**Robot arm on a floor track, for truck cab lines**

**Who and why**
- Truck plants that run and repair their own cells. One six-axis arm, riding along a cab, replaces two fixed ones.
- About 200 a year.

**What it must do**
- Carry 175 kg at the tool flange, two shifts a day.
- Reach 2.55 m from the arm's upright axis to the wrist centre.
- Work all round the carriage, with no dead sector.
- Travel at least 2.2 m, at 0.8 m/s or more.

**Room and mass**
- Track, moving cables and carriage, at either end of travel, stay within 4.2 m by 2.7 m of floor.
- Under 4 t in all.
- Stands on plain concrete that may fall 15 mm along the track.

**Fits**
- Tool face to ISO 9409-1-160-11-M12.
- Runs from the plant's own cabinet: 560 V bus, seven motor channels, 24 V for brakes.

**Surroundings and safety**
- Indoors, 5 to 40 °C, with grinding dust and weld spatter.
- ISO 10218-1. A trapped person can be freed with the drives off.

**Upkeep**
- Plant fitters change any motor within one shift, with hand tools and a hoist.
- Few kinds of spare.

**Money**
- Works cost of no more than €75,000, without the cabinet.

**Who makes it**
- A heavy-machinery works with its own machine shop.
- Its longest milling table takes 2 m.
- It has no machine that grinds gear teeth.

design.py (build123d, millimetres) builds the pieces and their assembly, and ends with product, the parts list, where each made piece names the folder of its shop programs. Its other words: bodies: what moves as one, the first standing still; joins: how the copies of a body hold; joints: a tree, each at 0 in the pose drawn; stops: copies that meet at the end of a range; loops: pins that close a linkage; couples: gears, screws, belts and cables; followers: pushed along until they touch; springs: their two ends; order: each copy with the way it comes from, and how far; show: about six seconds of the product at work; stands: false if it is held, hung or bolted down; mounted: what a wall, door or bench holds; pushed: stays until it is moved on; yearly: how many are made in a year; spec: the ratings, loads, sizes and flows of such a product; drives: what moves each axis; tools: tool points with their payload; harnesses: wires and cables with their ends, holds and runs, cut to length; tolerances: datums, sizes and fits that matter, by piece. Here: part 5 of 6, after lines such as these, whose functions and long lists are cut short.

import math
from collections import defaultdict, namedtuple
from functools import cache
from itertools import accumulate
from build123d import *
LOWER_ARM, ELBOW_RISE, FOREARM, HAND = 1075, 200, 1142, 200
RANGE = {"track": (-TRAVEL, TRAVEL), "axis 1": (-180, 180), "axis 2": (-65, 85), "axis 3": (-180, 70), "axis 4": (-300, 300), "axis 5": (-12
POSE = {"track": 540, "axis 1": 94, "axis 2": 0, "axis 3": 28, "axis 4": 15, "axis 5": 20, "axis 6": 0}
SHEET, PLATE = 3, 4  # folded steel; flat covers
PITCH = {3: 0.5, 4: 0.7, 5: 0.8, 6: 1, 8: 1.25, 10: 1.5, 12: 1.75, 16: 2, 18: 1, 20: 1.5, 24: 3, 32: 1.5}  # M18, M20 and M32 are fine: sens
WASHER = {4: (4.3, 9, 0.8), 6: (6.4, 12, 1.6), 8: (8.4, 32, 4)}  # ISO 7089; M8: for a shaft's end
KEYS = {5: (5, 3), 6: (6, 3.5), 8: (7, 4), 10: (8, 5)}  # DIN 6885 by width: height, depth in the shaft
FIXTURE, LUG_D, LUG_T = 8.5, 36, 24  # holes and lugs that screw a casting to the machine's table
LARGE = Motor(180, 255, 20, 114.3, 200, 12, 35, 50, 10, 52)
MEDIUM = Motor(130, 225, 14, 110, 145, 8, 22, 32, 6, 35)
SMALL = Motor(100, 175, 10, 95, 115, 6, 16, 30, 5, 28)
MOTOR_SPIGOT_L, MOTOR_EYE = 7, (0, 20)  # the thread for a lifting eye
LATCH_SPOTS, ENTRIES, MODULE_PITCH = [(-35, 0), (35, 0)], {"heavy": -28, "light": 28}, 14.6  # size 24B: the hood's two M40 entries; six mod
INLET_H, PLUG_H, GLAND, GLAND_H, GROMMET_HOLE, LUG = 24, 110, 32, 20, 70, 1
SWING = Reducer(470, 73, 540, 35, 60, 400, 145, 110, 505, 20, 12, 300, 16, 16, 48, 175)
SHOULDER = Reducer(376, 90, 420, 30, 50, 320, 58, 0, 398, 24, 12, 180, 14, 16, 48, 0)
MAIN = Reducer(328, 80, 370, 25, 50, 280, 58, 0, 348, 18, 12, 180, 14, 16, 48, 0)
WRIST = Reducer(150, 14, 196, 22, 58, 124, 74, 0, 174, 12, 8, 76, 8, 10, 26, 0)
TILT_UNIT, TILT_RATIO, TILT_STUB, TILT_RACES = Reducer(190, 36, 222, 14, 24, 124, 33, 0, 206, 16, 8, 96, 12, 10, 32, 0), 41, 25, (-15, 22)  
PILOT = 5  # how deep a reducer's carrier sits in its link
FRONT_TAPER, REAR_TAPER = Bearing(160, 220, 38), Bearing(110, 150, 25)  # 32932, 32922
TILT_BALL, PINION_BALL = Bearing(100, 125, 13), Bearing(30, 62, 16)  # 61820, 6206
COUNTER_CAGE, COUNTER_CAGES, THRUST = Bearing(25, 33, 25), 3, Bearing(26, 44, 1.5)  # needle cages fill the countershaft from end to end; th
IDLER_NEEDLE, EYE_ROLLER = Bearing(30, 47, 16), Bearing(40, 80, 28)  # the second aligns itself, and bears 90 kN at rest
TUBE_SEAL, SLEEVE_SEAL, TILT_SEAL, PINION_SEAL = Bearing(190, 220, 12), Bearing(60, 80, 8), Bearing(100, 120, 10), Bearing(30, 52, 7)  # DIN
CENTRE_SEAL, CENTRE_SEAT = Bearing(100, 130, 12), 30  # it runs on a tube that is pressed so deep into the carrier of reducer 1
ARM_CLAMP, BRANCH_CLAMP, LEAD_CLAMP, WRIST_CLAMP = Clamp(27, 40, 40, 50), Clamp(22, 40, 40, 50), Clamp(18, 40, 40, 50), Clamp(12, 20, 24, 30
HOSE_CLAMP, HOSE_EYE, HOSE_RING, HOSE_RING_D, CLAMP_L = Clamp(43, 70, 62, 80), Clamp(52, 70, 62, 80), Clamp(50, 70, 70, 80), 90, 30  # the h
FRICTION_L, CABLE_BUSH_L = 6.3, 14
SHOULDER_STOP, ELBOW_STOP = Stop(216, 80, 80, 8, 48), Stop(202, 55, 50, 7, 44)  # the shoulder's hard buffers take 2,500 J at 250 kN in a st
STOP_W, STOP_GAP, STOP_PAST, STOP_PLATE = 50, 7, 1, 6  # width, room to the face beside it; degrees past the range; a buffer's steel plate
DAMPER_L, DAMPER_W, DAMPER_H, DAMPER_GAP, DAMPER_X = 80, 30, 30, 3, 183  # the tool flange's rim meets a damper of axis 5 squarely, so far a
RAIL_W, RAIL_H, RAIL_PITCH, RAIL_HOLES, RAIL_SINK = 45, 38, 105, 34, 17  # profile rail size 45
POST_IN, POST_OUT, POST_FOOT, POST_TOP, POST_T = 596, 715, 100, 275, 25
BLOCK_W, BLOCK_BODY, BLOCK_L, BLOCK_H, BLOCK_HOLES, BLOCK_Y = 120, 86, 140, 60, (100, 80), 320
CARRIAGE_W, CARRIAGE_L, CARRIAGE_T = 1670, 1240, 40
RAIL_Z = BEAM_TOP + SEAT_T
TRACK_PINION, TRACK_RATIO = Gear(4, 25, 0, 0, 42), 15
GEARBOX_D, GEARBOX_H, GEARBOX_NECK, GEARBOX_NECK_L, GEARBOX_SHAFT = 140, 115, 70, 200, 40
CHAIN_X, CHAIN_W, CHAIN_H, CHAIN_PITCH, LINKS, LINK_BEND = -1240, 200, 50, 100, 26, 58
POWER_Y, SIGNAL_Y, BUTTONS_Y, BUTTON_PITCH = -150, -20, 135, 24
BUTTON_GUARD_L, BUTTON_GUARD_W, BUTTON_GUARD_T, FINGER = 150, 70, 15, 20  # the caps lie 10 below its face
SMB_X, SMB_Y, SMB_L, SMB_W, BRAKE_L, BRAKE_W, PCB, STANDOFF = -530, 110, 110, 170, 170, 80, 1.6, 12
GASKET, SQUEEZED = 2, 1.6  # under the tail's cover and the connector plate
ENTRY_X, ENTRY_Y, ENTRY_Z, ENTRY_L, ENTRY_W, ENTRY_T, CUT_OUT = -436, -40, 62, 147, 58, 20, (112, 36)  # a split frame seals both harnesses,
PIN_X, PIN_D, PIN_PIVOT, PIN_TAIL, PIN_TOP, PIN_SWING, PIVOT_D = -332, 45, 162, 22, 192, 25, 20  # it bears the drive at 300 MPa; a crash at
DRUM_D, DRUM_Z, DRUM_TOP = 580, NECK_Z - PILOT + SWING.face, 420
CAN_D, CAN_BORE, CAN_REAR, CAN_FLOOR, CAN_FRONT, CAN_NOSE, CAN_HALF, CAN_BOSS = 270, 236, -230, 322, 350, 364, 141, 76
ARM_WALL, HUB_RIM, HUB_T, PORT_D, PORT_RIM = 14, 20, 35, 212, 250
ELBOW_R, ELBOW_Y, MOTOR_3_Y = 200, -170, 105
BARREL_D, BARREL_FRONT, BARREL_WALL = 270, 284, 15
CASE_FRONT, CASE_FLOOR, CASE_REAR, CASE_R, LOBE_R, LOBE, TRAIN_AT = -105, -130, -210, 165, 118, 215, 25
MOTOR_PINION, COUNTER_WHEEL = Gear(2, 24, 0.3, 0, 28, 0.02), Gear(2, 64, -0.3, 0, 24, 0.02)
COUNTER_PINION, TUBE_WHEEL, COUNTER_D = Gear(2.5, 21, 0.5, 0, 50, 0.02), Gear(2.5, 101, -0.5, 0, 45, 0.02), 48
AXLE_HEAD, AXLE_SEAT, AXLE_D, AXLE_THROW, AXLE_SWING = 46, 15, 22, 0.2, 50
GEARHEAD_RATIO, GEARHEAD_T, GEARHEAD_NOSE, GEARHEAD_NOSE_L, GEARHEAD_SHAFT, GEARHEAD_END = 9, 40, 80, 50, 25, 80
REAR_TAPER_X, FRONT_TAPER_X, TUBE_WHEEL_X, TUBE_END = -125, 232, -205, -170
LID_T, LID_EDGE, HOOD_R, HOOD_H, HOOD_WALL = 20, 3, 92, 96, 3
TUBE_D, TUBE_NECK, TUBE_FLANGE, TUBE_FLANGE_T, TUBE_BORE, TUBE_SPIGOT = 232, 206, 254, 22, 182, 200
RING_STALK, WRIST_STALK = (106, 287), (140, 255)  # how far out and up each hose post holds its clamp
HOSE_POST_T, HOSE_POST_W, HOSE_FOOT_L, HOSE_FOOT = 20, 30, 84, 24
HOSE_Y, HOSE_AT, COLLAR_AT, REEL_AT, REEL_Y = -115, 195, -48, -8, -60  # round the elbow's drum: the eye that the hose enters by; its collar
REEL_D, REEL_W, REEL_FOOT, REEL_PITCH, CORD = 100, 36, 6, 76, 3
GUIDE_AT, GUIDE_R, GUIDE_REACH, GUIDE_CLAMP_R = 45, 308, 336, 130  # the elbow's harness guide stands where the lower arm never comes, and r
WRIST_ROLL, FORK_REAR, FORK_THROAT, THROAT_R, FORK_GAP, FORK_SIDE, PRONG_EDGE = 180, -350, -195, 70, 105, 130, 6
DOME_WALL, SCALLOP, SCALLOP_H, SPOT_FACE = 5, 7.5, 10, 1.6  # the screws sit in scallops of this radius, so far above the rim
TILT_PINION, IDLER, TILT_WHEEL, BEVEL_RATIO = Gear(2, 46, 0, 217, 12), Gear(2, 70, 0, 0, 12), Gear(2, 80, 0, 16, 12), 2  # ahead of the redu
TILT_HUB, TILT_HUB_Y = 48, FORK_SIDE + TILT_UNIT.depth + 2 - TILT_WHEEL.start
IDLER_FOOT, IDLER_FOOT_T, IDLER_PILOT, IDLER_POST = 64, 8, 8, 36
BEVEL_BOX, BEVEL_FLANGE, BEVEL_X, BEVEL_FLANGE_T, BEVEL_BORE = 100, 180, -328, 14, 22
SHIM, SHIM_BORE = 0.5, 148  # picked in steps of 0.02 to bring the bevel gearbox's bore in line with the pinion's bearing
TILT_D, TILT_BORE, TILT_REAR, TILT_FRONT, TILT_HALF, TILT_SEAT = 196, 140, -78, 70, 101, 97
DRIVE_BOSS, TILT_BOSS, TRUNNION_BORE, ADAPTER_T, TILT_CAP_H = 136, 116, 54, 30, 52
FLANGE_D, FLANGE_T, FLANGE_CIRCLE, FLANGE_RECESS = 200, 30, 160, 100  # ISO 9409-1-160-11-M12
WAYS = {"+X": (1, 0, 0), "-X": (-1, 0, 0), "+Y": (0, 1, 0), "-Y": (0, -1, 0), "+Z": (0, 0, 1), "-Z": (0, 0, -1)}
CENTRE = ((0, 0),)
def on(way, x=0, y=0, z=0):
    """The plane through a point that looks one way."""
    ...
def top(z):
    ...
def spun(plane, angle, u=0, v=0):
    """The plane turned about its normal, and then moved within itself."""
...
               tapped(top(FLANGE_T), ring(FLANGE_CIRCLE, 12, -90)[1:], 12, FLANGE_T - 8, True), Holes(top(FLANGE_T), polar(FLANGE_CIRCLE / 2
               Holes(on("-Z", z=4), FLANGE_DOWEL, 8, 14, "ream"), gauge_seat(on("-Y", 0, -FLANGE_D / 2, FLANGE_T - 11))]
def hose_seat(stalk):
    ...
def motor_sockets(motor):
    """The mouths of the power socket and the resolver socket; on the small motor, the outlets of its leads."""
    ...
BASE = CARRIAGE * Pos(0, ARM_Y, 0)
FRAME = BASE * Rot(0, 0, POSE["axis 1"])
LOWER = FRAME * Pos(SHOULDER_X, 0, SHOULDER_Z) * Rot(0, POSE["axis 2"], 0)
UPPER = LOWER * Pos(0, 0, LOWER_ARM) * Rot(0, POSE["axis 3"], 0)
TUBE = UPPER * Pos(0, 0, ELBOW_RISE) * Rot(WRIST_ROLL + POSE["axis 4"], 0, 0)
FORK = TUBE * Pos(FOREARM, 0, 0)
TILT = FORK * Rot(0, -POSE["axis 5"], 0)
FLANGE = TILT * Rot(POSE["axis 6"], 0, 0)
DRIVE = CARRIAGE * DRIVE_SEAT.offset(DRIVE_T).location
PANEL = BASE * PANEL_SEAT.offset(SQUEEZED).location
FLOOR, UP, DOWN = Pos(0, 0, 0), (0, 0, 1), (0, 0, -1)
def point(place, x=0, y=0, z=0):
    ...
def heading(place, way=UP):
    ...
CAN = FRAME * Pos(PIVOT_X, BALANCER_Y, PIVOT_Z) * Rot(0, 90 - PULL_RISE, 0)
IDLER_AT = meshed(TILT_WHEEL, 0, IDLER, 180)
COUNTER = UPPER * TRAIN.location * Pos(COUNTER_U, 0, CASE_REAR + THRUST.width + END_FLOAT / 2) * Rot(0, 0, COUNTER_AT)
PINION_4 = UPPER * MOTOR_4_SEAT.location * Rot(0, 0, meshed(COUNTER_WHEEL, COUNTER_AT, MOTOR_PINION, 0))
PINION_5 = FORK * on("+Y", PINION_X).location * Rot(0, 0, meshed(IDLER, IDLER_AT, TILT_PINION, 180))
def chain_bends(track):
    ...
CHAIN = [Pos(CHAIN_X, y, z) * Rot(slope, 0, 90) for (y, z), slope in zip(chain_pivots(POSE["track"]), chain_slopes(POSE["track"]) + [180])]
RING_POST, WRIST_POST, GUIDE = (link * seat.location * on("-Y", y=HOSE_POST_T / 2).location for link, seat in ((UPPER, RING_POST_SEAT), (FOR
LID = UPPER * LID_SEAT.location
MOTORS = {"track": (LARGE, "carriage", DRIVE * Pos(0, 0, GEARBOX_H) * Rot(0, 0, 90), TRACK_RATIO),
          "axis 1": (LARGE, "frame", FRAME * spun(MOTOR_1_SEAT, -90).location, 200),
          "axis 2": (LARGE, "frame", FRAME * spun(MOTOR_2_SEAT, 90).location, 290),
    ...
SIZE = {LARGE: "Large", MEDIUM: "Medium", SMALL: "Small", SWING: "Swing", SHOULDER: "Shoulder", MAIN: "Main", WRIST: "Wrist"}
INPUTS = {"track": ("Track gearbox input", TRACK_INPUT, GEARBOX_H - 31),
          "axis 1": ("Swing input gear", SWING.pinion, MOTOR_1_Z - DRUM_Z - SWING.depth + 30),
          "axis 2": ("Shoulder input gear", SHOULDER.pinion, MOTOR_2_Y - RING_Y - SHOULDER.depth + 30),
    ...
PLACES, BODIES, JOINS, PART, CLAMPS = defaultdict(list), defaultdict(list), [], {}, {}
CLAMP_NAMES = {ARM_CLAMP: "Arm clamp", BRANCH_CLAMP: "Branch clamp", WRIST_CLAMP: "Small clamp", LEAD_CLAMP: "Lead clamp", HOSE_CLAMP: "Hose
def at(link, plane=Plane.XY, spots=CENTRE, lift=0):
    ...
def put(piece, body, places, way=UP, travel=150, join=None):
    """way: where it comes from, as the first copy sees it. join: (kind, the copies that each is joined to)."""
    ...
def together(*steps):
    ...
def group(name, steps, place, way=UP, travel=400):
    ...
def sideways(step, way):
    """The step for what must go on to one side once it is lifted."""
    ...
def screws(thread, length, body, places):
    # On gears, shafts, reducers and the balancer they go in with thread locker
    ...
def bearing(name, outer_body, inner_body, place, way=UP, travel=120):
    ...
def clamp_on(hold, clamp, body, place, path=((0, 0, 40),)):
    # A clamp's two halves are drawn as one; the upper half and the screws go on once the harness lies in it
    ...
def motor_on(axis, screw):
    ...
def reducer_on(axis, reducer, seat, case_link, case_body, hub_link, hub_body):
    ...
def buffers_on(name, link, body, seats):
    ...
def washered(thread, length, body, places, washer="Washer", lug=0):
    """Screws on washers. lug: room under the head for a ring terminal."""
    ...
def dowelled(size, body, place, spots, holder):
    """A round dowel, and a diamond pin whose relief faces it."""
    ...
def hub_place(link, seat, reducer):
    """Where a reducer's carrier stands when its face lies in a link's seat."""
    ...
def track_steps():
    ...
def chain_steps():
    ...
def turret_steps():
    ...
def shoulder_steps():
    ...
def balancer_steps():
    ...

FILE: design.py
def upper_arm_steps():
    shaft, wheel = TUBE * on("+X").location, TUBE * on("+X", TUBE_WHEEL_X).location
    gearhead, axle, setting = UPPER * MOTOR_4_SEAT.location, UPPER * back(TRAIN.offset(CASE_FLOOR + AXLE_SEAT)).location * Pos(COUNTER_U, -AXLE_THROW), LID * SETTING_SEAT.location
    thrust = lambda x: put("Thrust washer", "arm housing", at(UPPER, TRAIN, [(COUNTER_U, 0)], x), DOWN)
    counter = lambda: [put("Countershaft", "countershaft", [COUNTER]), put("Counter key", "countershaft", at(COUNTER, COUNTER_KEY.plane, lift=-COUNTER_KEY.depth)),
                       put("Counter wheel", "countershaft", at(COUNTER, top(COUNTER_PINION.width)), join=("press", "Countershaft-1")),
                       *[put("Counter cage", "countershaft", at(COUNTER, top(k * COUNTER_CAGE.width))) for k in range(COUNTER_CAGES)]]
    arm = [put("Arm housing", "arm housing", [UPPER]),
           bearing("Front bearing", "arm housing", "tube", shaft * Pos(0, 0, FRONT_TAPER_X)),
           put("Tube seal", "arm housing", at(shaft, on("-Z", z=BARREL_FRONT - 1)), DOWN, join=("press", "Arm housing-1")),
           put("Arm tube", "tube", [shaft], travel=520), bearing("Rear bearing", "arm housing", "tube", shaft * on("-Z", z=REAR_TAPER_X + REAR_TAPER.width).location, travel=160),
           *clamp_on("tube", LEAD_CLAMP, "tube", shaft * TUBE_CLAMP.location, [(0, 0, 40), (TUBE_CLAMP.to_local_coords(TUBE_HATCH.origin).X, 0, 0), (0, 0, 140)]),
           put("Bearing spacer", "tube", at(shaft, top(REAR_TAPER_X - SPACER_L)), DOWN),  # faced to suit, which sets the bearings' preload
           put("Dowel 8x24", "tube", at(shaft, on("-Z", z=TUBE_END + 14), WHEEL_DOWEL), join=("press", "Arm tube-1")),
           put("Dowel 8x24", "tube", at(shaft, top(TUBE_FRONT - 14), FORK_DOWEL), join=("press", "Arm tube-1")),
           put("Eccentric axle", "arm housing", [axle]), thrust(CASE_REAR + AXLE_RACE - THRUST.width),
           *group("countershaft", counter(), COUNTER, DOWN, 160), put("Tube wheel", "tube", [wheel], DOWN),
           screws(12, 40, "tube", at(wheel, on("-Z", z=TUBE_WHEEL_CUTS[0].sink[1]), WHEEL_SPOTS)),
           put("Cable sleeve", "tube", at(wheel, top(-SLEEVE_L)), DOWN, join=("press", "Tube wheel-1")), thrust(CASE_REAR),
           *dowelled("8x24", "arm housing", LID * Pos(0, 0, -14), LID_DOWELS, "Arm housing-1"),
           # The lid is bedded in liquid flange sealant
           *group("gear lid", [put("Gear lid", "arm housing", [LID]), put("Sleeve seal", "arm housing", at(LID, on("-Z", z=SLEEVE_SEAL.width + 1)), join=("press", "Gear lid-1"))], LID),
           screws(8, 25, "arm housing", at(LID, top(LID_T - LID_OUTSIDE[0].sink[1]), LID_SPOTS)), put("Oil plug", "arm housing", at(LID, top(LID_T), LID_PLUGS)),
           # With the lid tight, a spanner on the axle's flats closes the mesh to 0.04, one minute of arc, at the tube's tightest place; the plate's screws then hold it
           put("Axle O-ring", "arm housing", at(setting, top(-LID_SETTING[0].depth / 2)), travel=30), put("Setting plate", "arm housing", [setting], travel=30),
           *washered(6, 16, "arm housing", at(setting, top(PLATE), SETTING_SPOTS)),
           put("Cable gland", "arm housing", at(LID, top(LID_T), LID_OUTSIDE[3].spots)), put("Taper plug", "arm housing", at(UPPER, ELBOW_PLUGS.plane, ELBOW_PLUGS.spots)),
           *clamp_on("head", ARM_CLAMP, "arm housing", UPPER * HOUSING_CLAMPS[0].location),
           *group("gearhead", [together(put("Gearhead case", "arm housing", [gearhead]), put("Gearhead output", "motor pinion", [PINION_4]), put("Gearhead O-ring", "arm housing", at(gearhead, top(-3.6)))),
                               put("Motor pinion", "motor pinion", at(PINION_4, top(-GEARHEAD_END)), DOWN, join=("glue", "Gearhead output-1"))], gearhead, travel=120),
           *motor_on("axis 4", 70),
           *clamp_on("side", WRIST_CLAMP, "arm housing", UPPER * HOUSING_CLAMPS[1].location),
           reducer_on("axis 3", MAIN, ELBOW_SEAT, UPPER, "arm housing", hub_place(LOWER, HUBS[1], MAIN), "lower arm"), screws(12, 45, "arm housing", at(UPPER, ELBOW_SEAT, CASE_BOLTS, MAIN.thick)),
           *buffers_on("Elbow buffer", UPPER, "arm housing", buffer_screws(ELBOW_BUFFERS, ELBOW_STOP)), *motor_on("axis 3", 40)]
    PART["axis 4"]["output"] = "Gearhead output-1"
    JOINS.extend([f"{name} bearing outer ring-1", "Arm housing-1", "press"] for name in ("Front", "Rear"))
    return [*group("upper arm", arm, UPPER, WAYS["+Y"]), screws(16, 60, "lower arm", at(LOWER, back(HUBS[1]), HUB_BOLTS, PILOT + HUB_T))]

def wrist_steps():
    adapter, seat, flange = TILT * on("+X", TILT_FRONT - 4).location, on("+X", TILT_FRONT + ADAPTER_T), FLANGE * on("+X", HAND - FLANGE_T).location
    unit, right, idler, shaft = FORK * GEAR_FACE.location, TILT * on("-Y", y=-TILT_SEAT).location, FORK * IDLER_SEAT.location, PINION_5 * Pos(0, 0, PINION_SHAFT_Y)
    carrier, post = TILT * GEAR_FACE.location, FORK * on("+Y", IDLER_X, FORK_SIDE - IDLER_PILOT).location
    hand = [put("Tilt housing", "tilt housing", [TILT]),
            *group("axis 6 drive", [put("Motor adapter", "tilt housing", [adapter]), *motor_on("axis 6", 20)], adapter, travel=260),
            *[put(name, "tilt housing", at(adapter, port), travel=20) for name, port in zip(("Grease nipple", "Grease plug"), ADAPTER_PORTS)],
            reducer_on("axis 6", WRIST, seat, TILT, "tilt housing", FLANGE * seat.location, "tool flange"), screws(8, 65, "tilt housing", at(TILT, seat, WRIST_BOLTS, WRIST.thick)),
            *group("tool flange", [put("Tool flange", "tool flange", [flange]), put("Diamond pin 8x24", "tool flange", at(flange, on("-Z", z=4), FLANGE_DOWEL, -14), join=("press", "Tool flange-1"))], flange, travel=150),
            screws(10, 25, "tool flange", at(flange, FLANGE_CUTS[0].plane, FLANGE_CUTS[0].spots, -FLANGE_CUTS[0].sink[1]))]
    trunnion = [put("Hollow trunnion", "tilt housing", [right]), bearing("Tilt bearing", "tube", "tilt housing", FORK * on("-Y", y=TILT_BALL.width - FORK_SIDE).location, DOWN)]
    pinion = [put("Tilt pinion", "tilt pinion", [shaft]), bearing("Pinion bearing", "tube", "tilt pinion", PINION_5 * Pos(0, 0, FORK_SIDE - PINION_BALL.width), DOWN, 220),
              put("Pinion key", "tilt pinion", at(shaft, PINION_KEY.plane, lift=-PINION_KEY.depth))]
    wrist = [put("Wrist fork", "tube", [FORK]), *buffers_on("Wrist damper", FORK, "tube", DAMPER_HOLES),
             *[put("Blind plug 8", "tube", at(FORK, holes.plane, holes.spots), join=("press", "Wrist fork-1")) for holes in FORK_FIXTURE[::2]], *group("hand", hand, FORK, WAYS["+X"]),
             put("Tilt seal", "tube", at(FORK, on("-Y", y=-FORK_GAP - 0.5)), join=("press", "Wrist fork-1")),
             *group("trunnion", trunnion, right, travel=100), screws(8, 45, "tilt housing", at(right, top(HOLLOW_L - HOLLOW_CUTS[0].sink[1]), HOLLOW_SPOTS)),
             put("Cable bush", "tilt housing", [right], join=("press", "Hollow trunnion-1")),
             # The trunnion's bearing has centred the hand. The reducer floats in its seat and is screwed to the hand first; its case is drawn tight where the hand swings freely
             together(put("Tilt reducer case", "tube", [unit]), put("Tilt reducer carrier", "tilt housing", [carrier]), put("Tilt reducer input", "tilt wheel", [unit]),
                      put("Tilt reducer bearing", "tube", [unit * Pos(0, 0, z) for z in TILT_RACES]), put("Tilt reducer seal", "tube", at(unit, top(-TILT_UNIT.nose))), put("Tilt reducer O-ring", "tube", at(unit, top(-7)))),
             screws(10, 70, "tilt housing", at(carrier, TILT_CARRIER_BOLTS.plane, TILT_CARRIER_BOLTS.spots, -TILT_CARRIER_BOLTS.sink[1])),
             screws(8, 30, "tube", at(unit, top(TILT_UNIT.thick), TILT_CASE_BOLTS)),
             # The bevel gearbox lies loose on its shim until the pinion's shaft, in its own bearing, has centred and clocked it
             put("Bevel shim", "tube", at(FORK, on("-X", BEVEL_X + SHIM))),
             together(put("Bevel gearbox case", "tube", [FORK * Pos(PINION_X, 0, 0)], WAYS["-X"], 200), put("Bevel gearbox output", "tilt pinion", at(PINION_5, top(-BEVEL_BOX / 2)))),
             put("Pinion seal", "tube", at(PINION_5, top(FORK_SIDE - PINION_BALL.width - PINION_SEAL.width - 2)), join=("press", "Wrist fork-1")), *group("tilt pinion", pinion, PINION_5, travel=260),
             screws(6, 25, "tube", at(FORK, on("-X", BEVEL_X - BEVEL_FLANGE_T), BEVEL_SPOTS)),
             *washered(8, 20, "tilt pinion", at(PINION_5, on("-Z", z=-BEVEL_BOX / 2)), "Shaft washer"),
             put("Tilt wheel", "tilt wheel", at(FORK, on("+Y", y=TILT_HUB_Y)), join=("glue", "Tilt reducer input-1")),
             put("Idler pin", "tube", [post]), screws(6, 20, "tube", at(post, IDLER_PIN_CUTS[0].plane, IDLER_SPOTS)),
             *group("idler", [put("Idler", "idler", at(idler, spun(top(2), IDLER_AT))), bearing("Idler bearing", "idler", "tube", idler)], idler, travel=100),
             # The cover and the carrier's face are bedded in liquid flange sealant
             put("Gear cover", "tube", at(FORK, GEAR_FACE)), screws(6, 20, "tube", at(FORK, GEAR_FACE, GEAR_SPOTS, SCALLOP_H)),
             put("Grease plug", "tube", at(FORK * GEAR_FACE.location, PLUG_SEAT, COVER_PLUGS), travel=20),
             *motor_on("axis 5", 25), *clamp_on("wrist", WRIST_CLAMP, "tube", FORK * WRIST_CLAMP_SEAT.location)]
    collar = FORK * on("-X", FORK_REAR - TUBE_FLANGE_T).location
    PART["axis 5"]["output"] = "Bevel gearbox output-1"
    JOINS.extend([["Idler bearing outer ring-1", "Idler-1", "press"], ["Idler bearing inner ring-1", "Idler pin-1", "press"],
                  ["Tilt bearing inner ring-1", "Hollow trunnion-1", "press"], ["Tilt bearing outer ring-1", "Wrist fork-1", "glue"], ["Pinion bearing inner ring-1", "Tilt pinion-1", "press"]])
    return [*group("wrist", wrist, FORK, WAYS["+X"], 450),
            *[sideways(screws(10, 40, "tube", at(collar, spots=[spot])), heading(collar, Vector(spot).normalized())) for spot in FORK_SPOTS]]


def finishing_steps():
    smb, board = BASE * SMB_SEAT.location, PANEL * Pos(BUTTONS_Y, 0, -STANDOFF - PCB)
    cover = lambda name, body, place, spots, length=12: [put(name, body, [place], travel=60), screws(6, length, body, at(place, top(PLATE), spots))]
    panel = [put("Connector plate", "carriage", [PANEL]), put("Power inlet", "carriage", [PANEL * Pos(POWER_Y, 0, PLATE)]), screws(4, 8, "carriage", at(PANEL, on("+Z", POWER_Y, 0, PLATE + 4), POWER_SPOTS)),
             put("Signal inlet", "carriage", [PANEL * Pos(SIGNAL_Y, 0, PLATE)]), screws(3, 8, "carriage", at(PANEL, on("+Z", SIGNAL_Y, 0, PLATE + 4), SIGNAL_SPOTS)),
             put("Button cap", "carriage", at(PANEL, on("+Z", BUTTONS_Y), BUTTONS + ENABLE)), put("Button guard", "carriage", at(PANEL, on("+Z", BUTTONS_Y, 0, PLATE))),
             screws(4, 20, "carriage", at(PANEL, on("+Z", BUTTONS_Y, 0, PLATE + BUTTON_GUARD_T), BUTTON_GUARD_SPOTS)),
             put("Standoff", "carriage", at(PANEL, on("-Z", BUTTONS_Y), BRAKE_SPOTS)), put("Brake board", "carriage", [board], DOWN), screws(3, 8, "carriage", at(board, on("-Z"), BRAKE_SPOTS)),
             *washered(6, 8, "carriage", at(PANEL, PANEL_EARTH), "Earth lock washer", LUG)]  # what is screwed through the plate goes in with thread sealant
    return [put("Standoff", "carriage", at(smb, spots=SMB_SPOTS)), put("Measurement board", "carriage", at(smb, top(STANDOFF)), travel=220), screws(3, 8, "carriage", at(smb, top(STANDOFF + PCB), SMB_SPOTS)),
            put("Battery", "carriage", at(BASE, BATTERY_SEAT), travel=220), screws(4, 12, "carriage", at(BASE, BATTERY_SEAT, BATTERY_SPOTS, 4)),
            *washered(6, 12, "carriage", at(BASE, BASE_EARTH), "Earth lock washer", LUG), put("Panel gasket", "carriage", at(BASE, PANEL_SEAT), travel=30),
            *group("panel", panel, PANEL, travel=100), screws(6, 16, "carriage", at(PANEL, top(PLATE), PANEL_SPOTS)),
            *[sideways(put("Elbow cover", "lower arm", [place], travel=25), heading(place, WAYS["+Y"])) for angle in (0, 180) for place in at(LOWER, spun(PORTS[1], angle))],
            screws(6, 12, "lower arm", at(LOWER, PORTS[1], PORT_SPOTS, PLATE)), put("Grommet", "lower arm", at(LOWER, PORTS[1])),
            put("Tail gasket", "carriage", at(BASE, TOP_SEAT), travel=60), *cover("Tail cover", "carriage", BASE * TOP_SEAT.offset(SQUEEZED).location, TOP_SPOTS, 16),
            *cover("Hatch cover", "frame", FRAME * HATCH_SEAT.location, HATCH_SPOTS),
            *cover("Hatch cover", "lower arm", LOWER * ARM_HATCH.location, HATCH_SPOTS),
            put("Cable hood", "arm housing", at(LID, top(LID_T))), *washered(6, 16, "arm housing", at(LID, top(LID_T + 6), HOOD_SPOTS)),
            *cover("Hatch cover", "tube", TUBE * on("+X").location * TUBE_HATCH.location, HATCH_SPOTS),
            sideways(put("Motor cap", "tilt housing", at(TILT, on("-X", TILT_REAR)), travel=34), heading(TILT, DOWN)),
            *[sideways(step, heading(TILT, DOWN if v > 1 else UP)) for u, v in CAP_SPOTS  # a straight driver reaches them with axis 5 at a right angle
              for step in washered(4, 12, "tilt housing", at(TILT, on("-X", TILT_REAR - HOOD_WALL), [(u, v)]))],
            put("Side cover", "tube", at(FORK, CABLE_FACE)), screws(6, 20, "tube", at(FORK, CABLE_FACE, CABLE_SPOTS, SCALLOP_H)),
            put("Ring post", "arm housing", [RING_POST], WAYS["+Y"]), screws(8, 35, "arm housing", at(UPPER, RING_POST_SEAT, HOSE_POST_SPOTS, HOSE_FOOT)),
            put("Wrist post", "tube", [WRIST_POST], WAYS["+Y"]), screws(8, 35, "tube", at(FORK, WRIST_POST_SEAT, HOSE_POST_SPOTS, HOSE_FOOT)),
            put("Harness guide", "arm housing", [GUIDE], WAYS["+Y"]), screws(8, 35, "arm housing", at(UPPER, GUIDE_SEAT, HOSE_POST_SPOTS, HOSE_FOOT)),
            *clamp_on("guide", ARM_CLAMP, "arm housing", GUIDE * GUIDE_CLAMP_SEAT.location),
            put("Hose retractor", "arm housing", at(UPPER, REEL_SEAT), travel=60), screws(6, 16, "arm housing", at(UPPER, REEL_SEAT, REEL_SPOTS, REEL_FOOT)),
            *clamp_on("hose start", HOSE_CLAMP, "arm housing", UPPER * HOSE_START_SEAT.location),
            *clamp_on("hose entry", HOSE_EYE, "arm housing", UPPER * HOSE_SEAT.location), *clamp_on("hose ring", HOSE_RING, "arm housing", RING_POST * hose_seat(RING_STALK).location),
            *clamp_on("hose end", HOSE_CLAMP, "tube", WRIST_POST * hose_seat(WRIST_STALK).location),
            put("Power plug", "carriage", [PANEL * Pos(POWER_Y, 0, PLATE + INLET_H)], join=("snap", "Power inlet-1"))]  # the inlet's levers are swung over its pins


ORDER = [*track_steps(), *chain_steps(), *turret_steps(), *shoulder_steps(), *balancer_steps(), *upper_arm_steps(), *wrist_steps(), *finishing_steps()]


# ---- Materials and bought parts

ORANGE, RED, WHITE, BLACK = "#f06a0c paint", "#a01018 paint", "#ecebee paint", "black plastic"
MILD, S355, C45, CASE_STEEL, ALLOY = "mild steel S235", "structural steel S355", "steel C45", "case-hardening steel 16MnCr5", "alloy steel 42CrMo4"
IRON, ALUMINIUM = "ductile iron", "aluminium 6061-T6"

MADE = [(S355, RED, ["Beam", "Splice bar", "Rail seat", "Rack shelf", "Buffer post", "Runner", "Striker", "Cheek", "Carriage plate", "Drive plate"]),
        (MILD, RED, ["Cross tie", "Tie spigot", "Sleeper", "Foot plate", "Cover boss", "Tow arm"]),
        ("steel DC01", WHITE, ["Track cover", "Tray"]), (MILD, WHITE, ["Limit flag"]), (S355, WHITE, ["Cover rib"]),
        (IRON, ORANGE, ["Base", "Frame", "Lower arm", "Arm housing", "Arm tube", "Wrist fork", "Tilt housing", "Balancer can"]),
        (MILD, ORANGE, ["Tail cover", "Connector plate", "Hatch cover", "Hub cover", "Elbow cover", "Setting plate"]), ("rubber NBR", "black rubber", ["Tail gasket", "Panel gasket"]),
        (ALUMINIUM, ORANGE, ["Gear lid", "Button guard"]), ("aluminium A356", ORANGE, ["Gear cover", "Side cover"]), ("PC-ABS", "#f06a0c plastic", ["Cable hood", "Motor cap"]),
        (ALUMINIUM, "black anodised aluminium", ["Ring post", "Wrist post", "Harness guide"]),
        (C45, ORANGE, ["Motor adapter"]), (S355, ORANGE, ["Stop socket", "Balancer cap", "Rod eye"]), (ALLOY, ORANGE, ["Trunnion pin"]),
        (C45, "blackened steel", ["End washer", "Balancer piston", "Spring seat", "Eye spacer", "Bearing spacer"]), (S355, "steel", ["Guide tube"]), ("acetal (POM)", "white plastic", ["Spring guide"]),
        (C45, "steel", ["Rack"]), (C45, "chrome", ["Pull rod"]), ("bearing steel 100Cr6", "steel", ["Eccentric axle"]), ("stainless steel 304", "steel", ["Bevel shim"]),
        (CASE_STEEL, "steel", ["Track pinion", "Motor pinion", "Countershaft", "Counter wheel", "Tube wheel", "Tilt pinion", "Idler", "Tilt wheel", "Cable sleeve", "Centre tube", "Hollow trunnion"]),
        (ALLOY, "blackened steel", ["Crank pin", "Idler pin", "Tool flange", "Stop pin"]), ("PA12", BLACK, ["Pinion guard"])]

MOTOR_NAMES = {motor: f"AC servomotor {motor.square}, 400 V, {rating}, with 24 V brake, resolver and shaft seal" for motor, rating in (
    (LARGE, "9.3 kW, 26 N m and 17 A at 3400 rpm, peak 70 N m"), (MEDIUM, "4.1 kW, 13 N m and 8 A at 3000 rpm, peak 35 N m"), (SMALL, "2.8 kW, 6 N m and 5.5 A at 4500 rpm, peak 15 N m, flying leads"))}
MOTOR_GRAMS = {"housing": (8000, 3400, 1500), "rotor": (6500, 2700, 1200), "stator": (10000, 4400, 2000), "brake": (2500, 1100, 450), "resolver": (300, 200, 150), "bearing": (290, 80, 50), "O-ring": (2, 2, 1), "seal": (12, 6, 4)}
REDUCER_NAMES = {SWING: "hollow cycloidal reducer 540, 200:1, 4900 N m", SHOULDER: "cycloidal reducer 420, 290:1, 7000 N m, output bearings for 60 kN and 18 kN m, 36 kN m in a stop",
                 MAIN: "cycloidal reducer 370, 220:1, 4900 N m", WRIST: "cycloidal reducer 196, 141:1, 780 N m"}
REDUCER_GRAMS = {"case": (58000, 35000, 24000, 4200), "carrier": (90000, 50000, 35000, 5800), "bearing": (3400, 1900, 1200, 300), "seal": (200, 140, 120, 40), "O-ring": (13, 10, 9, 4)}
TRACK_GEARBOX, BEVEL_GEARBOX = "planetary gearbox 140 with long neck, 15:1, 450 N m", "spiral bevel gearbox 100, 2:1, 50 N m, hollow shaft 22"
GEARHEAD, TILT_REDUCER = "planetary gearbox 130, 9:1, 230 N m, 9.4 kN radial, 3 arcmin", "cycloidal reducer 222, 41:1, 1400 N m, with preloaded output bearings and input shaft"
RAILS, ENERGY_CHAIN = "profile rail 45, 3570 long, with two flanged ball blocks", "energy chain 200 x 50, pitch 100, with end brackets"


def bought(name, finish="steel", material="steel", grams=None, threads=None):
    return {key: value for key, value in {"bought": name, "finish": finish, "material": material, "grams": grams, "threads": threads}.items() if value}


def threads(*tables, male=False):
    return [{"male": male, "d": cut.d, "pitch": PITCH[cut.d], "from": point(cut.plane.location, *spot), "to": point(cut.plane.location, *spot, -cut.depth)}
            for table in tables for cut in table if getattr(cut, "kind", "") == "tap" for spot in cut.spots]


def stud(thread, length):
    return threads([tapped(Plane.XY, CENTRE, thread, length)], male=True)


def bought_pieces():
    parts = {name: {"bought": "ISO4762 " + name[6:], "finish": "blackened steel"} for name in PLACES if name.startswith("Screw M")}
    parts |= {name: {"bought": "ISO2338 " + name[6:]} for name in PLACES if name.startswith("Dowel")}
    for k, (motor, name) in enumerate(MOTOR_NAMES.items()):
        parts |= {f"{SIZE[motor]} motor {part}": bought(name, "copper" if part == "stator" else "steel", grams=grams[k]) for part, grams in MOTOR_GRAMS.items()}
        parts[SIZE[motor] + " motor housing"] |= bought(name, ORANGE, "aluminium", threads=threads([tapped(top(motor.length), [MOTOR_EYE], 6, 10)]))
        parts[SIZE[motor] + " motor O-ring"] |= bought(name, "black rubber", "rubber NBR")
        parts[SIZE[motor] + " motor seal"] |= bought(name, "black rubber", "rubber FKM")
    for k, (reducer, name) in enumerate(REDUCER_NAMES.items()):
        parts |= {f"{SIZE[reducer]} reducer {part}": bought(name, ORANGE if part == "case" else "steel", grams=grams[k]) for part, grams in REDUCER_GRAMS.items()}
        parts[SIZE[reducer] + " reducer carrier"] |= bought(name, ORANGE, threads=threads([tapped(top(reducer.face), ring(reducer.hub_circle, reducer.hub_bolts), reducer.hub_bolt, 2 * reducer.hub_bolt)]))
        parts[SIZE[reducer] + " reducer seal"] |= bought(name, "black rubber", "rubber FKM")
        parts[SIZE[reducer] + " reducer O-ring"] |= bought(name, "black rubber", "rubber NBR")
    parts["Swing reducer carrier"]["threads"] += threads([SWING_DRAIN])
    for name, kind in {"Front": "taper roller bearing 32932", "Rear": "taper roller bearing 32922", "Pinion": "ball bearing 6206",
                       "Tilt": "sealed ball bearing 61820", "Idler": "needle bearing with thrust collars 30 x 47 x 16", "Eye": "sealed spherical roller bearing BS2-2208-2RS, 40 x 80 x 28"}.items():
        parts |= {f"{name} bearing {part} ring": bought(kind) for part in ("outer", "inner")}
    for name, seal in {"Centre": CENTRE_SEAL, "Tube": TUBE_SEAL, "Sleeve": SLEEVE_SEAL, "Tilt": TILT_SEAL, "Pinion": PINION_SEAL}.items():
        parts[name + " seal"] = bought("shaft seal DIN 3760 A {} x {} x {}".format(*seal), "black rubber", "rubber FKM")
    for clamp, name in CLAMP_NAMES.items():
        parts[name] = bought(f"two-part {'conduit guide' if clamp in (HOSE_EYE, HOSE_RING) else 'cable clamp'}, bore {clamp.bore}", BLACK, "PA6")
    units = [TRACK_GEARBOX, *(REDUCER_NAMES[reducer] for reducer in (SWING, SHOULDER, MAIN)), GEARHEAD, BEVEL_GEARBOX, REDUCER_NAMES[WRIST]]
    for (axis, (name, hub, _)), unit in zip(INPUTS.items(), units):
        parts[name] = bought(unit, threads=threads([set_screw_hole(MOTORS[axis][0], hub)]))
    return parts | {
        "Set screw M5x5": {"bought": "ISO4026 M5x5", "finish": "blackened steel"},
        **{f"Diamond pin {d}x{length}": bought(f"hardened locating pin {d} x {length}, diamond head") for d, length in ((20, 50), (8, 24))},
        "Hose retractor": bought("spring retractor reel 100, 60 N, with 0.8 m of cord and a collar for conduit 32", BLACK, "PA6", 900),
        "Track gearbox case": bought(TRACK_GEARBOX, ORANGE, grams=15000, threads=threads([tapped(top(GEARBOX_H), ring(LARGE.circle, 4), LARGE.screw, 24)])),
        "Track gearbox output": bought(TRACK_GEARBOX, grams=7000, threads=threads([tapped(on("-Z", z=GEARBOX_END), CENTRE, 12, 28)])),
        "Bevel gearbox case": bought(BEVEL_GEARBOX, grams=6000, threads=threads([tapped(on("-X", BEVEL_X - BEVEL_FLANGE_T - PINION_X), ring(MEDIUM.circle, 4), MEDIUM.screw, BEVEL_FLANGE_T)])),
        "Bevel gearbox output": bought(BEVEL_GEARBOX),
        "Gearhead case": bought(GEARHEAD, ORANGE, grams=3800), "Gearhead output": bought(GEARHEAD, grams=1700), "Gearhead O-ring": bought(GEARHEAD, "black rubber", "rubber NBR"),
        **{"Tilt reducer " + part: bought(TILT_REDUCER, grams=grams) for part, grams in (("case", 7600), ("carrier", 5000), ("input", 600), ("bearing", 400))},
        "Tilt reducer seal": bought(TILT_REDUCER, "black rubber", "rubber FKM"), "Tilt reducer O-ring": bought(TILT_REDUCER, "black rubber", "rubber NBR"),
        "Rail": bought(RAILS, grams=37000), "Rail block": bought(RAILS, grams=2800, threads=threads([tapped(top(BLOCK_H), grid(*BLOCK_HOLES), 12, 20), tapped(BLOCK_PORT, CENTRE, 8, 8)])),
        "Chain link": bought(ENERGY_CHAIN, BLACK, "PA6-GF30"), "Chain fixed end": bought(ENERGY_CHAIN, BLACK, "PA6-GF30"), "Chain towed end": bought(ENERGY_CHAIN, BLACK, "PA6-GF30"),
        "Sleeper plug": bought("ribbed plug for tube 50 x 40", BLACK, "LDPE"), "Beam plug": bought("ribbed plug for tube 140 x 80", "#d9c4c6 plastic", "LDPE"),
        "Floor anchor": bought("concrete anchor bolt M20, drawn down to the floor", "zinc steel"),
        "Bolt M24x90": {"bought": "ISO4017 M24x90"}, "Washer M12": {"bought": "ISO7089 M12"}, "Washer M24": bought("hardened washer 25 x 44 x 4", "zinc steel"), "Stud M24x70": {"bought": "ROD M24x70"},
        "Track buffer": bought("hydraulic buffer 45 x 250, stroke 75, 1100 J, with stud M20x1.5", "blackened steel", grams=1600, threads=stud(20, POST_T - 1)),
        "Jack screw": {"bought": "ISO4017 M16x40"}, "Grease nipple": bought("grease nipple DIN 71412 A M8", "zinc steel", threads=stud(8, 6)),
        "Lubricator": bought("automatic grease cartridge 30 cm3 with stud M8", BLACK, "PA6", 80, [thread | {"pitch": -PITCH[8]} for thread in stud(8, 12)]),
        **{name + " buffer": bought(f"polyurethane block buffer {stop.depth} x {STOP_W} x {stop.pad} on a steel plate, {hardness}", "black rubber", "TPU")
           for name, stop, hardness in (("Shoulder", SHOULDER_STOP, "60 Shore D"), ("Elbow", ELBOW_STOP, "92 Shore A"))},
        "Stop sleeve": bought("polyurethane sleeve 44 x 65 x 80, 92 Shore A", "black rubber", "TPU"),
        "Wrist damper": bought(f"polyurethane block buffer {DAMPER_L} x {DAMPER_W} x {DAMPER_H} on a steel plate, 60 Shore D", "black rubber", "TPU"),
        "Pivot pin": bought("hardened dowel pin ISO 8734 20 m6 x 90"), "Grease plug": bought("taper plug DIN 906 M8", "zinc steel", threads=stud(8, 8)), "Washer M4": {"bought": "ISO7089 M4"}, "Washer M6": {"bought": "ISO7089 M6"},
        "Earth lock washer M6": bought("serrated contact washer M6", "zinc steel"), "Lock nut M4": bought("lock nut DIN 985 M4", "zinc steel", threads=threads([tapped(top(5), CENTRE, 4, 5)])),
        "Rivet nut": bought("knurled flush rivet nut M6 for hole 9", "zinc steel", threads=threads([tapped(Plane.XY, CENTRE, 6, 14)])),
        "Button cap": bought("rubber button cap for hole 10", "black rubber", "rubber EPDM"), **{name + " plug": bought("taper plug DIN 906 M20x1.5", "zinc steel", threads=stud(20, 10)) for name in ("Level", "Taper")},
        **{f"Blind plug {int(hole)}": bought(f"rubber blind plug for hole {hole}", "black rubber", "rubber EPDM") for hole in (FIXTURE, 20, 24)},
        **{SIZE[motor] + " motor key": bought(f"parallel key DIN 6885 A {motor.key} x {KEYS[motor.key][0]} x {motor_key(motor).length}") for motor in MOTOR_NAMES},
        "Friction ring": bought("rubber ring 19.4 x 32", "black rubber", "rubber NBR"), "Grommet": bought("slit grommet for hole 70", "black rubber", "rubber EPDM"),
        "Oil plug": bought("oil plug M20x1.5 with captive seal", "zinc steel", threads=stud(20, 10)), "Cable gland": bought("split cable gland M32x1.5", "nickel", "brass", threads=stud(GLAND, 8)),
        "Guide bush": bought("graphite-plugged bronze bush 30 x 36 x 30", "bronze", "bronze"), "Rod bush": bought("graphite-plugged bronze bush 70 x 78 x 50", "bronze", "bronze"),
        "Rod wiper": bought("metal-cased rod wiper 70 x 78 x 5", "black rubber", "rubber NBR"),
        "Trunnion bush": bought("bronze collar bush 36 x 44", "bronze", "bronze"),
        "Counter cage": bought("needle roller cage bearing K 25 x 33 x 25"), "Thrust washer": bought("bronze thrust washer 26 x 44 x 1.5", "bronze", "bronze"),
        "Axle O-ring": bought("O-ring 22 x 3", "black rubber", "rubber NBR"),
        "Counter key": bought("parallel key DIN 6885 A 8 x 7 x 18"), "Pinion key": bought("parallel key DIN 6885 A 6 x 6 x 50"),
        "Standoff": bought("male-female standoff M3 x 12 + 4", "brass", "brass", threads=stud(3, 4) + threads([tapped(top(STANDOFF), CENTRE, 3, 8)])),
        "Shaft washer M8": bought("shaft end washer 8.4 x 32 x 4", "blackened steel"), "Cable bush": bought("slit strain-relief bush for bore 54, cable 12", "black rubber", "rubber NBR"),
        "Limit switch": bought("inductive limit switch M18x1, 5 mm range, 24 V, normally closed, M12 plug", "nickel", "brass", 70, stud(18, CARRIAGE_T)),
        "Power inlet": bought("heavy-duty connector 24B, gasketed bulkhead housing, frame with a leading PE contact for 10 mm2 at each end, and six modules: 3 of 4 x 40 A and 2 of 8 x 16 A for 400 V, 1 of 17 x 10 A", "grey paint", "aluminium", 450),
        "Power plug": bought("heavy-duty connector 24B, high latching hood with two M40 glands, PE contacts and six modules to match", "grey paint", "aluminium", 520),
        "Cable entry": bought("split cable entry frame for cut-out 112 x 36, with foam gasket and two grommets, IP66", BLACK, "PA6"),
        "Signal inlet": bought("gasketed panel feed-through M23, 12 poles", "nickel", "brass", 90), "Battery": bought("lithium thionyl chloride pack 7.2 V 17 Ah with fuse, diode and leads", BLACK, "ABS", 230)}


# ---- Joints

def travel_of(axis):
    return [end - POSE[axis] for end in RANGE[axis]]


def hinge(name, parent, body, place, way, **more):
    return {"name": name, "type": "hinge", "on": parent, "moves": body, "at": point(place), "axis": heading(place, WAYS[way]), **more}


def geared(follows, drive, ratio, follower, driver, **more):
    return {"follows": follows, "drive": drive, "ratio": ratio, "between": [follower, driver], **more}


ARM = [("axis 1", "carriage", "frame", FRAME * Pos(0, 0, DRUM_Z), "+Z"), ("axis 2", "frame", "lower arm", LOWER, "+Y"), ("axis 3", "lower arm", "arm housing", UPPER * Pos(0, ELBOW_Y, 0), "+Y"),
       ("axis 4", "arm housing", "tube", TUBE, "+X"), ("axis 5", "tube", "tilt housing", TILT, "-Y"), ("axis 6", "tilt housing", "tool flange", FLANGE * Pos(HAND - 70, 0, 0), "+X")]
BENDS = chain_bends(POSE["track"])

JOINTS = [{"name": "track", "type": "slide", "on": "track", "moves": "carriage", "at": [0, POSE["track"], RAIL_Z + RAIL_H], "axis": [0, 1, 0], "range": travel_of("track")},
          *[hinge(*row, range=travel_of(row[0])) for row in ARM],
          *[hinge(axis + " rotor", body, axis + " rotor", place, "+Z") for axis, (_, body, place, _) in MOTORS.items()],
          hinge("track pinion", "carriage", "track pinion", DRIVE, "+Z"), hinge("countershaft", "arm housing", "countershaft", COUNTER, "+Z"),
          hinge("motor pinion", "arm housing", "motor pinion", PINION_4, "+Z"), hinge("tilt wheel", "tube", "tilt wheel", FORK * GEAR_FACE.location, "+Z"),
          hinge("idler", "tube", "idler", FORK * IDLER_SEAT.offset(IDLER_NEEDLE.width / 2).location, "+Z"), hinge("tilt pinion", "tube", "tilt pinion", PINION_5, "+Z"),
          hinge("balancer", "frame", "balancer", CAN, "+Y"),
          {"name": "balancer rod", "type": "slide", "on": "balancer", "moves": "balancer rod", "at": point(CAN, z=CAN_FRONT), "axis": heading(CAN)},
          hinge("stop pin", "carriage", "stop pin", BASE * Pos(PIN_X, 0, PIN_PIVOT), "+X", range=[-PIN_SWING, PIN_SWING], holds_by=["Friction ring-1", "Stop pin-1"]),
          *[hinge(f"link {k + 1}", f"link {k}" if k else "track", f"link {k + 1}", CHAIN[k], "-Y", range=[-bend, LINK_BEND - bend], limp=True) for k, bend in enumerate(BENDS)]]
COUPLES = [geared("track pinion", "track", math.degrees(2 / TRACK_PINION.module / TRACK_PINION.teeth), "Track pinion-1", "Rack-3"),
           geared("countershaft", "axis 4", -TUBE_WHEEL.teeth / COUNTER_PINION.teeth, "Countershaft-1", "Tube wheel-1"),
           geared("motor pinion", "countershaft", -COUNTER_WHEEL.teeth / MOTOR_PINION.teeth, "Motor pinion-1", "Counter wheel-1"),
           geared("tilt wheel", "axis 5", TILT_RATIO, "Tilt reducer input-1", "Tilt reducer carrier-1", unit=True),
           geared("idler", "tilt wheel", -TILT_WHEEL.teeth / IDLER.teeth, "Idler-1", "Tilt wheel-1"),
           geared("tilt pinion", "idler", -IDLER.teeth / TILT_PINION.teeth, "Tilt pinion-1", "Idler-1"),
           *[geared(axis + " rotor", {"track": "track pinion", "axis 4": "motor pinion", "axis 5": "tilt pinion"}.get(axis, axis), ratio, PART[axis]["gear"], PART[axis]["output"], unit=True) for axis, (*_, ratio) in MOTORS.items() if ratio]]
RATINGS = {"track": (4500, 9000, 1000), "axis 1": (4400, 10000, 100), "axis 2": (6300, 12000, 70), "axis 3": (4800, 8000, 90),
           "axis 4": (1300, 2600, 150), "axis 5": (1300, 2600, 120), "axis 6": (700, 1400, 190)}  # rated, peak, speed


def work_cycle():
    axes, step = list(POSE), 5
    stations = [(0, 0, 0, 0, 0, 0, 0), (0, 0, -15, -10, -25, 20, 0), (-200, -70, 25, -20, -25, 45, 150), (-800, -70, 30, -30, 20, 50, -150), (0, 0, 0, 0, 0, 0, 0)]
    show = []
    for start, end, seconds in zip(stations, stations[1:], (0.8, 1.4, 2.4, 1.6)):
        count = int(abs(end[0] - start[0]) / step) or 1
        for k in range(1, count + 1):
            move = {axis: a + (b - a) * k / count for axis, a, b in zip(axes, start, end)}
            move |= {f"link {i + 1}": round(bend - BENDS[i], 6) for i, bend in enumerate(chain_bends(POSE["track"] + move["track"]))}
            show.append({"move": move, "seconds": seconds / count, "steady": count > 1})
    return show


# ---- Wiring

Feed = namedtuple("Feed", "mm2 plug resolver amps brake brake_mm2")  # a motor's cores and two plugs; its rated current; its brake's current and cores
POWER = {LARGE: Feed(4, "M23 6", "M17 12", 17, 0.9, 0.75), MEDIUM: Feed(1.5, "M17 6", "M17 12", 8, 0.7, 0.5), SMALL: Feed(0.75, "Mini-Fit 2x3", "Micro-Fit 2x6", 5.5, 0.45, 0.34)}
SUPPLY = {"+24V": ("red", 4.7), "CHECK": ("grey", 0.1), "BRAKE": ("white", 4.6), "GND": ("blue", 4.7)}  # 2.5 mm2 as far as the inlet; with its fuse and relay, no brake loses more than 1 V
EARTH = "6 mm2 flex green-yellow"
COLOURS = ["white", "brown", "green", "yellow", "grey", "pink", "blue", "red", "black", "violet", "grey-pink", "red-blue"]  # DIN 47100
# The dress hose's length and way, from the elbow's axis: its spare bow on the right
HOSE_L, HOSE_BOW = 3620, [(250, -250, 400), (300, -435, 392), (365, -500, 285), (395, -425, 178), (385, -260, 125), (335, -150, 20), (250, -115, -85)]
# It comes round the elbow's drum, close behind the gear case, and runs straight from its ring to the wrist.
HOSE_ARCH = [(-285, -105, 95), (-360, -95, 220), (-380, -80, 340), (-345, -55, 435), (-277, -15, 520), (-170, 7, 620), (-52, 13, 655), (54, 9, 655), (217, 2, 630), (451, -15, 585), (686, -22, 556)]
MODULES = {"plate earth": 3.5, "supply": 2.75, "tool": 2.25, 1: 1.5, 2: 0.5, 3: -0.5, 4: -1.25, 5: -1.75, 6: -2.5, "base earth": -3.5}  # each circuit's row in the power inlet, in modules from its middle


def spot(link, place, way, word="along"):
    return {"at": point(link, *place), word: heading(link, WAYS[way])}


def via(link, *places):
    return [point(link, *place) for place in places]


def inlet_end(circuit, pitch=6):
    """One row of contacts of the power inlet, from inside."""
    return {"on": "Power inlet-1", "by": "ferrule", **spot(PANEL, (POWER_Y + MODULE_PITCH * MODULES[circuit], 0, PLATE - INLET_H), "-Z", "out"), "row": [0, 0, 1], "pitch": pitch}


def motor_ends(axis, k):
    motor, _, place, _ = MOTORS[axis]
    plugs = [{"by": "lead", "pitch": pitch} for pitch in (3, 2)] if motor is SMALL else [{"by": POWER[motor].plug}, {"by": POWER[motor].resolver}]
    return {f"{kind} {k}": {"on": PART[axis]["housing"], **plug, **spot(place * mouth.location, (), "+Z", "out"), "row": heading(place * mouth.location, WAYS["+X"])}
            for kind, plug, mouth in zip(("motor", "resolver"), plugs, motor_sockets(motor))}


def wrist_plugs(way, **more):
    """Motor 6's leads end in two plug pairs, which lie behind the tube's hand hole."""
    return [{"on": "Arm tube-1", "by": plug, **spot(TUBE, (535, -81, z), way, "out"), "row": heading(TUBE), "after": "@wrist", **more} for plug, z in ((POWER[SMALL].plug, 38), (POWER[SMALL].resolver, -38))]


def resolver_nets(k):
    """Four pairs, each with the drain wire of its screen: excitation, sine, cosine, and the thermistor, which lies in series with the other motors'."""
    heat = {1: ["PTC", "PTC1"], 6: ["PTC5", "GND"], 7: ["PTC7", "PTC8"]}.get(k, [f"PTC{k - 1}", f"PTC{k}"])
    return [net for pair in (*([name + "_P", name + "_N"] for name in ("EXC", f"SIN{k}", f"COS{k}")), heat) for net in (*pair, "SCREEN")]


def motor_cores(axis, k, pin):
    """Net, pin, pin, colour and amps of a motor's phases, its brake, and its resolver with the thermistor."""
    feed = POWER[MOTORS[axis][0]]
    return ([*([f"{phase}{k}", n, n, colour, feed.amps] for phase, n, colour in zip("UVW", "123", ("brown", "black", "grey"))), ["PE", "4", "4", "green-yellow"]],
            [[f"BR{k}", str(pin), "5", "white", feed.brake], ["GND", str(pin + 1), "6", "blue", feed.brake]],
            [[net, str(n), str(n), colour, 0.03] for n, (net, colour) in enumerate(zip(resolver_nets(k), COLOURS), 1)])


def motor_wiring(sources):
    """In the arm, loose single cores and thin screened pairs: they bear 500 degrees of twist a metre, and get 480 at axis 1 and 460 at axis 4."""
    wires, pairs = [], []
    for k, (power, brake, pin, signal) in sources.items():
        phases, coil, resolver = motor_cores(f"axis {k}", k, pin)
        feed, skin = POWER[MOTORS[f"axis {k}"][0]], "PTFE flex" if k == 3 else "flex"  # those of axis 3 lie warm among the others
        for cores, start, size in ((phases, power, f"{feed.mm2} mm2 {skin} 600 V"), (coil, brake, f"{feed.brake_mm2} mm2 flex")):
            wires += [[net, f"{start}.{a}", f"motor {k}.{b}", f"{size} {colour}", *amps] for net, a, b, colour, *amps in cores]
        pairs += [{"kind": "2x0.14 twisted-pair screened robot cable", "from": signal, "to": f"resolver {k}", "cores": resolver[n:n + 3]} for n in range(0, len(resolver), 3)]
    return wires, pairs


def arm_harness(name, numbers, brakes, clamps, holds, runs, more_ends=None, more_wires=()):
    ends = {"brakes": {"board": "Brake board-1", "ref": brakes}}
    for k in numbers:
        ends |= {f"inlet {k}": inlet_end(k), f"board {k}": {"board": "Measurement board-1", "ref": f"J{k + 2}", "keyed": "numbered sleeves"}, **motor_ends(f"axis {k}", k)}
    wires, pairs = motor_wiring({k: (f"inlet {k}", "brakes", 2 * (k - numbers[0]) + 1, f"board {k}") for k in numbers})
    return {"name": name, "after": "@panel", "ends": ends | (more_ends or {}), "holds": {clamp: CLAMPS[clamp] for clamp in clamps} | holds, "runs": runs, "wires": [*wires, *more_wires], "cables": pairs}


def earth_end(name, way):
    k = ("track", "carriage", "plate", "base").index(name)
    washer = PLACES["Earth lock washer M6"][k]
    return {"on": f"Earth lock washer M6-{k + 1}", "by": "ring M6", **spot(washer, (0, 0, WASHER[6][2]), way, "out"), "row": heading(washer)}


def sleeved(*way):
    return {"via": list(way), "cover": "braid"}


def arm_harnesses():
    turret = arm_harness("Axes 1 and 2", (1, 2), "J2", ("base left", "frame left"), {"tail": spot(BASE, (-555, -10, ENTRY_Z), "+X")}, [
        sleeved("inlet 1", 210, "tail"), sleeved("inlet 2", 220, "tail"), sleeved("brakes", 270, "tail"),
        sleeved("board 1", 305, *via(BASE, (-540, 55, 125), (-620, 25, 100)), "tail"), sleeved("board 2", 325, *via(BASE, (-540, 75, 130), (-625, 35, 100)), "tail"),
        sleeved("tail", 110, "base left", 890, *via(BASE, (-280, 40, 60), (-80, 30, 80), (-24, 0, 200), (-26, 0, 400)), "frame left"),
        sleeved("frame left", 225, *via(FRAME, (40, 50, 620)), "motor 1"), sleeved("frame left", 195, *via(FRAME, (30, 50, 590)), "resolver 1"),
        sleeved("frame left", 595, *via(FRAME, (45, 120, 590), (70, 250, 620), (170, 400, 665)), "motor 2"),
        sleeved("frame left", 555, *via(FRAME, (45, 120, 570), (80, 250, 605), (190, 360, 660)), "resolver 2")])
    gland = PLACES["Cable gland"][0]
    arm = arm_harness("Axes 3 to 6", (3, 4, 5, 6), "J3", ("base right", "frame right", "horn", "arm low", "arm high", "guide", "head", "side", "tube", "hose start", "hose end"), {
        "tail": spot(BASE, (-555, -70, ENTRY_Z), "+X"), "fan": spot(UPPER, (150, 30, 362), "+Y"), "gland": {"by": "Cable gland-1", **spot(gland, (0, 0, GLAND_H / 2), "+Z")},
        **{name: {"tie": "Harness guide-1", **spot(GUIDE, (u, v, -15), way)} for name, u, v, way in (("guide arm", -60, GUIDE_REACH, "+X"), ("guide stem", 27, 170, "+Y"))}}, [
        *[sleeved(f"inlet {k}", length, "tail") for k, length in ((3, 195), (4, 205), (5, 210), (6, 220), ("tool", 185))], sleeved("brakes", 270, "tail"),
        *[sleeved(f"board {k}", length, *via(BASE, (-540, 24 * k + 20, 135), (-650, 30, 135), (-650, -60, 36 + 10 * k)), "tail") for k, length in ((3, 475), (4, 485), (5, 500), (6, 520))],
        sleeved("tail", 110, "base right", 1020, *via(BASE, (-260, -110, 55), (-70, -25, 65), (18, 0, 190), (15, 0, 380)), *via(FRAME, (10, -60, 455)), "frame right",
                310, *via(FRAME, (50, -270, 445), (140, -290, 425)), "horn", 705, *via(FRAME, (330, -290, 640), (380, -300, 830)), "arm low",
                495, *via(LOWER, (0, -275, 400), (0, -275, 560)), "arm high", 540, *via(LOWER, (0, -305, 960), (0, -350, LOWER_ARM - 15), (0, -410, LOWER_ARM)), "guide",
                119, "guide arm", 220, "guide stem", 345, *via(UPPER, (225, -190, 270), (165, -115, 340)), "head", 66, "fan"),
        sleeved("fan", 375, *via(UPPER, (260, 150, 360), (325, 230, 330)), "motor 4"), sleeved("fan", 335, *via(UPPER, (260, 125, 345), (315, 180, 300)), "resolver 4"),
        sleeved("fan", 250, *via(UPPER, (190, 125, 305)), "side"),
        sleeved("side", 345, *via(UPPER, (200, 230, 100)), "motor 3"), sleeved("side", 315, *via(UPPER, (185, 215, 110)), "resolver 3"),
        {"via": ["fan", 200, *via(UPPER, (195, 70, 380)), "hose start"], "cover": "sleeve"},
        # The hose slides through eye and ring. The retractor holds it taut from its collar on; the 500 that axis 4 draws lie in a bow before the collar
        {"via": ["hose start", HOSE_L, *via(UPPER, *HOSE_BOW, *[(x, HOSE_Y, z) for x, z in polar(ELBOW_R + 4 + HOSE_EYE.height / 2, *range(COLLAR_AT, HOSE_AT - 365, -13))], *HOSE_ARCH), "hose end"], "cover": "conduit 32"},
        sleeved("hose end", 50, "tool"),
        sleeved("fan", 435, *via(UPPER, (90, 90, 360), (-90, 71, 355)), "gland", 990, *via(UPPER, (-310, 35, 275)), *via(TUBE, (-230, 0, 0), (100, 0, 0)), "tube"),
        ["tube", 125, "motor 5"], ["tube", 125, "resolver 5"], ["tube", 172, "motor 6"], ["tube", 172, "resolver 6"]],
        {**{name: end | {"after": "@wrist"} for name, end in motor_ends("axis 5", 5).items()}, **dict(zip(("motor 6", "resolver 6"), wrist_plugs("-X"))), "inlet tool": inlet_end("tool", 2.6),
         "tool": {"by": "open", "body": "tube", **spot(WRIST_POST * hose_seat(WRIST_STALK).location, (-50, 0, HOSE_CLAMP.height / 2), "+X", "out")}},
        [[f"TOOL{n}", f"inlet tool.{n}", f"tool.{n}", "0.75 mm2 flex " + colour, 2] for n, colour in enumerate(COLOURS, 1)])
    wires, pairs = motor_wiring({6: ("motor", "motor", 5, "resolver")})
    wrist = {"name": "Wrist", "after": CLAMPS["wrist"]["by"], "wires": wires, "cables": pairs,
             "ends": motor_ends("axis 6", 6) | {name: plug | {"mates": f"Axes 3 to 6.{name} 6"} for name, plug in zip(("motor", "resolver"), wrist_plugs("+X", fitted_in_place=True))},
             "holds": {"clamp": CLAMPS["wrist"], "bush": {"by": "Cable bush-1", **spot(TILT, (0, -TILT_SEAT - CABLE_BUSH_L / 2, 0), "+Y")}, "fork": spot(TUBE, (640, -76, 0), "+X")},
             "runs": [["motor", 105, "fork"], ["resolver", 107, "fork"], ["bush", 48, "motor 6"], ["bush", 47, "resolver 6"],
                      sleeved("fork", 315, *via(TUBE, (790, -76, 0)), *via(FORK, (-305, -84, 0), (-275, -122, 0)), "clamp", 275, *via(FORK, (-120, -145, 12), (-50, -150, 28), (-5, -147, 18)), "bush")]}
    return [turret, arm, wrist]


def base_harnesses():
    panel = {"name": "Panel", "after": "@panel", "runs": [sleeved("inlet", 260, *via(BASE, (-660, -70, 125), (-660, 50, 140)), "board")], "ends": {"inlet": inlet_end("supply"), "board": {"board": "Brake board-1", "ref": "J1"}},
             "wires": [[net, f"inlet.{n}", f"board.{n}", "1 mm2 " + colour, amps] for n, (net, (colour, amps)) in enumerate(SUPPLY.items(), 1)]}
    earths = [{"name": name.title() + " earth", "after": "@panel", "runs": [["inlet", length, "screw"]], "ends": {"inlet": inlet_end(name + " earth"), "screw": earth_end(name, way)},
               "wires": [["PE", "inlet.1", "screw.1", EARTH]]} for name, way, length in (("base", "-X", 135), ("plate", "+X", 130))]
    link = {"name": "Serial link", "after": "@panel", "runs": [["inlet", 225, *via(BASE, (-600, 25, 135)), "board"]],
            "ends": {"inlet": {"on": "Signal inlet-1", "by": "solder", **spot(PANEL, (SIGNAL_Y, 0, PLATE - INLET_H), "-Z", "out"), "row": [0, 1, 0], "pitch": 4}, "board": {"board": "Measurement board-1", "ref": "J1"}},
            "cables": [{"kind": "4x0.25 twisted-pair screened cable", "from": "inlet", "to": "board", "cores": [[net, str(n), str(n), colour, 0.1] for n, (net, colour) in enumerate(zip(("LOGIC", "GND", "A", "B"), COLOURS), 1)]}]}
    battery = {"name": "Battery", "after": "@panel", "runs": [{"via": ["pack", 235, *via(BASE, (-535, -100, 80), (-540, -10, 90)), "board"], "cover": "twisted"}],
               "ends": {"pack": {"on": "Battery-1", "by": "lead", **spot(BASE * BATTERY_SEAT.location, (0, 30, 18), "+Y", "out"), "row": [1, 0, 0], "pitch": 3}, "board": {"board": "Measurement board-1", "ref": "J2"}},
               "wires": [["BAT", "pack.1", "board.1", "AWG24 red", 0.05], ["GND", "pack.2", "board.2", "AWG24 black", 0.05]]}
    return [panel, *earths, link, battery]
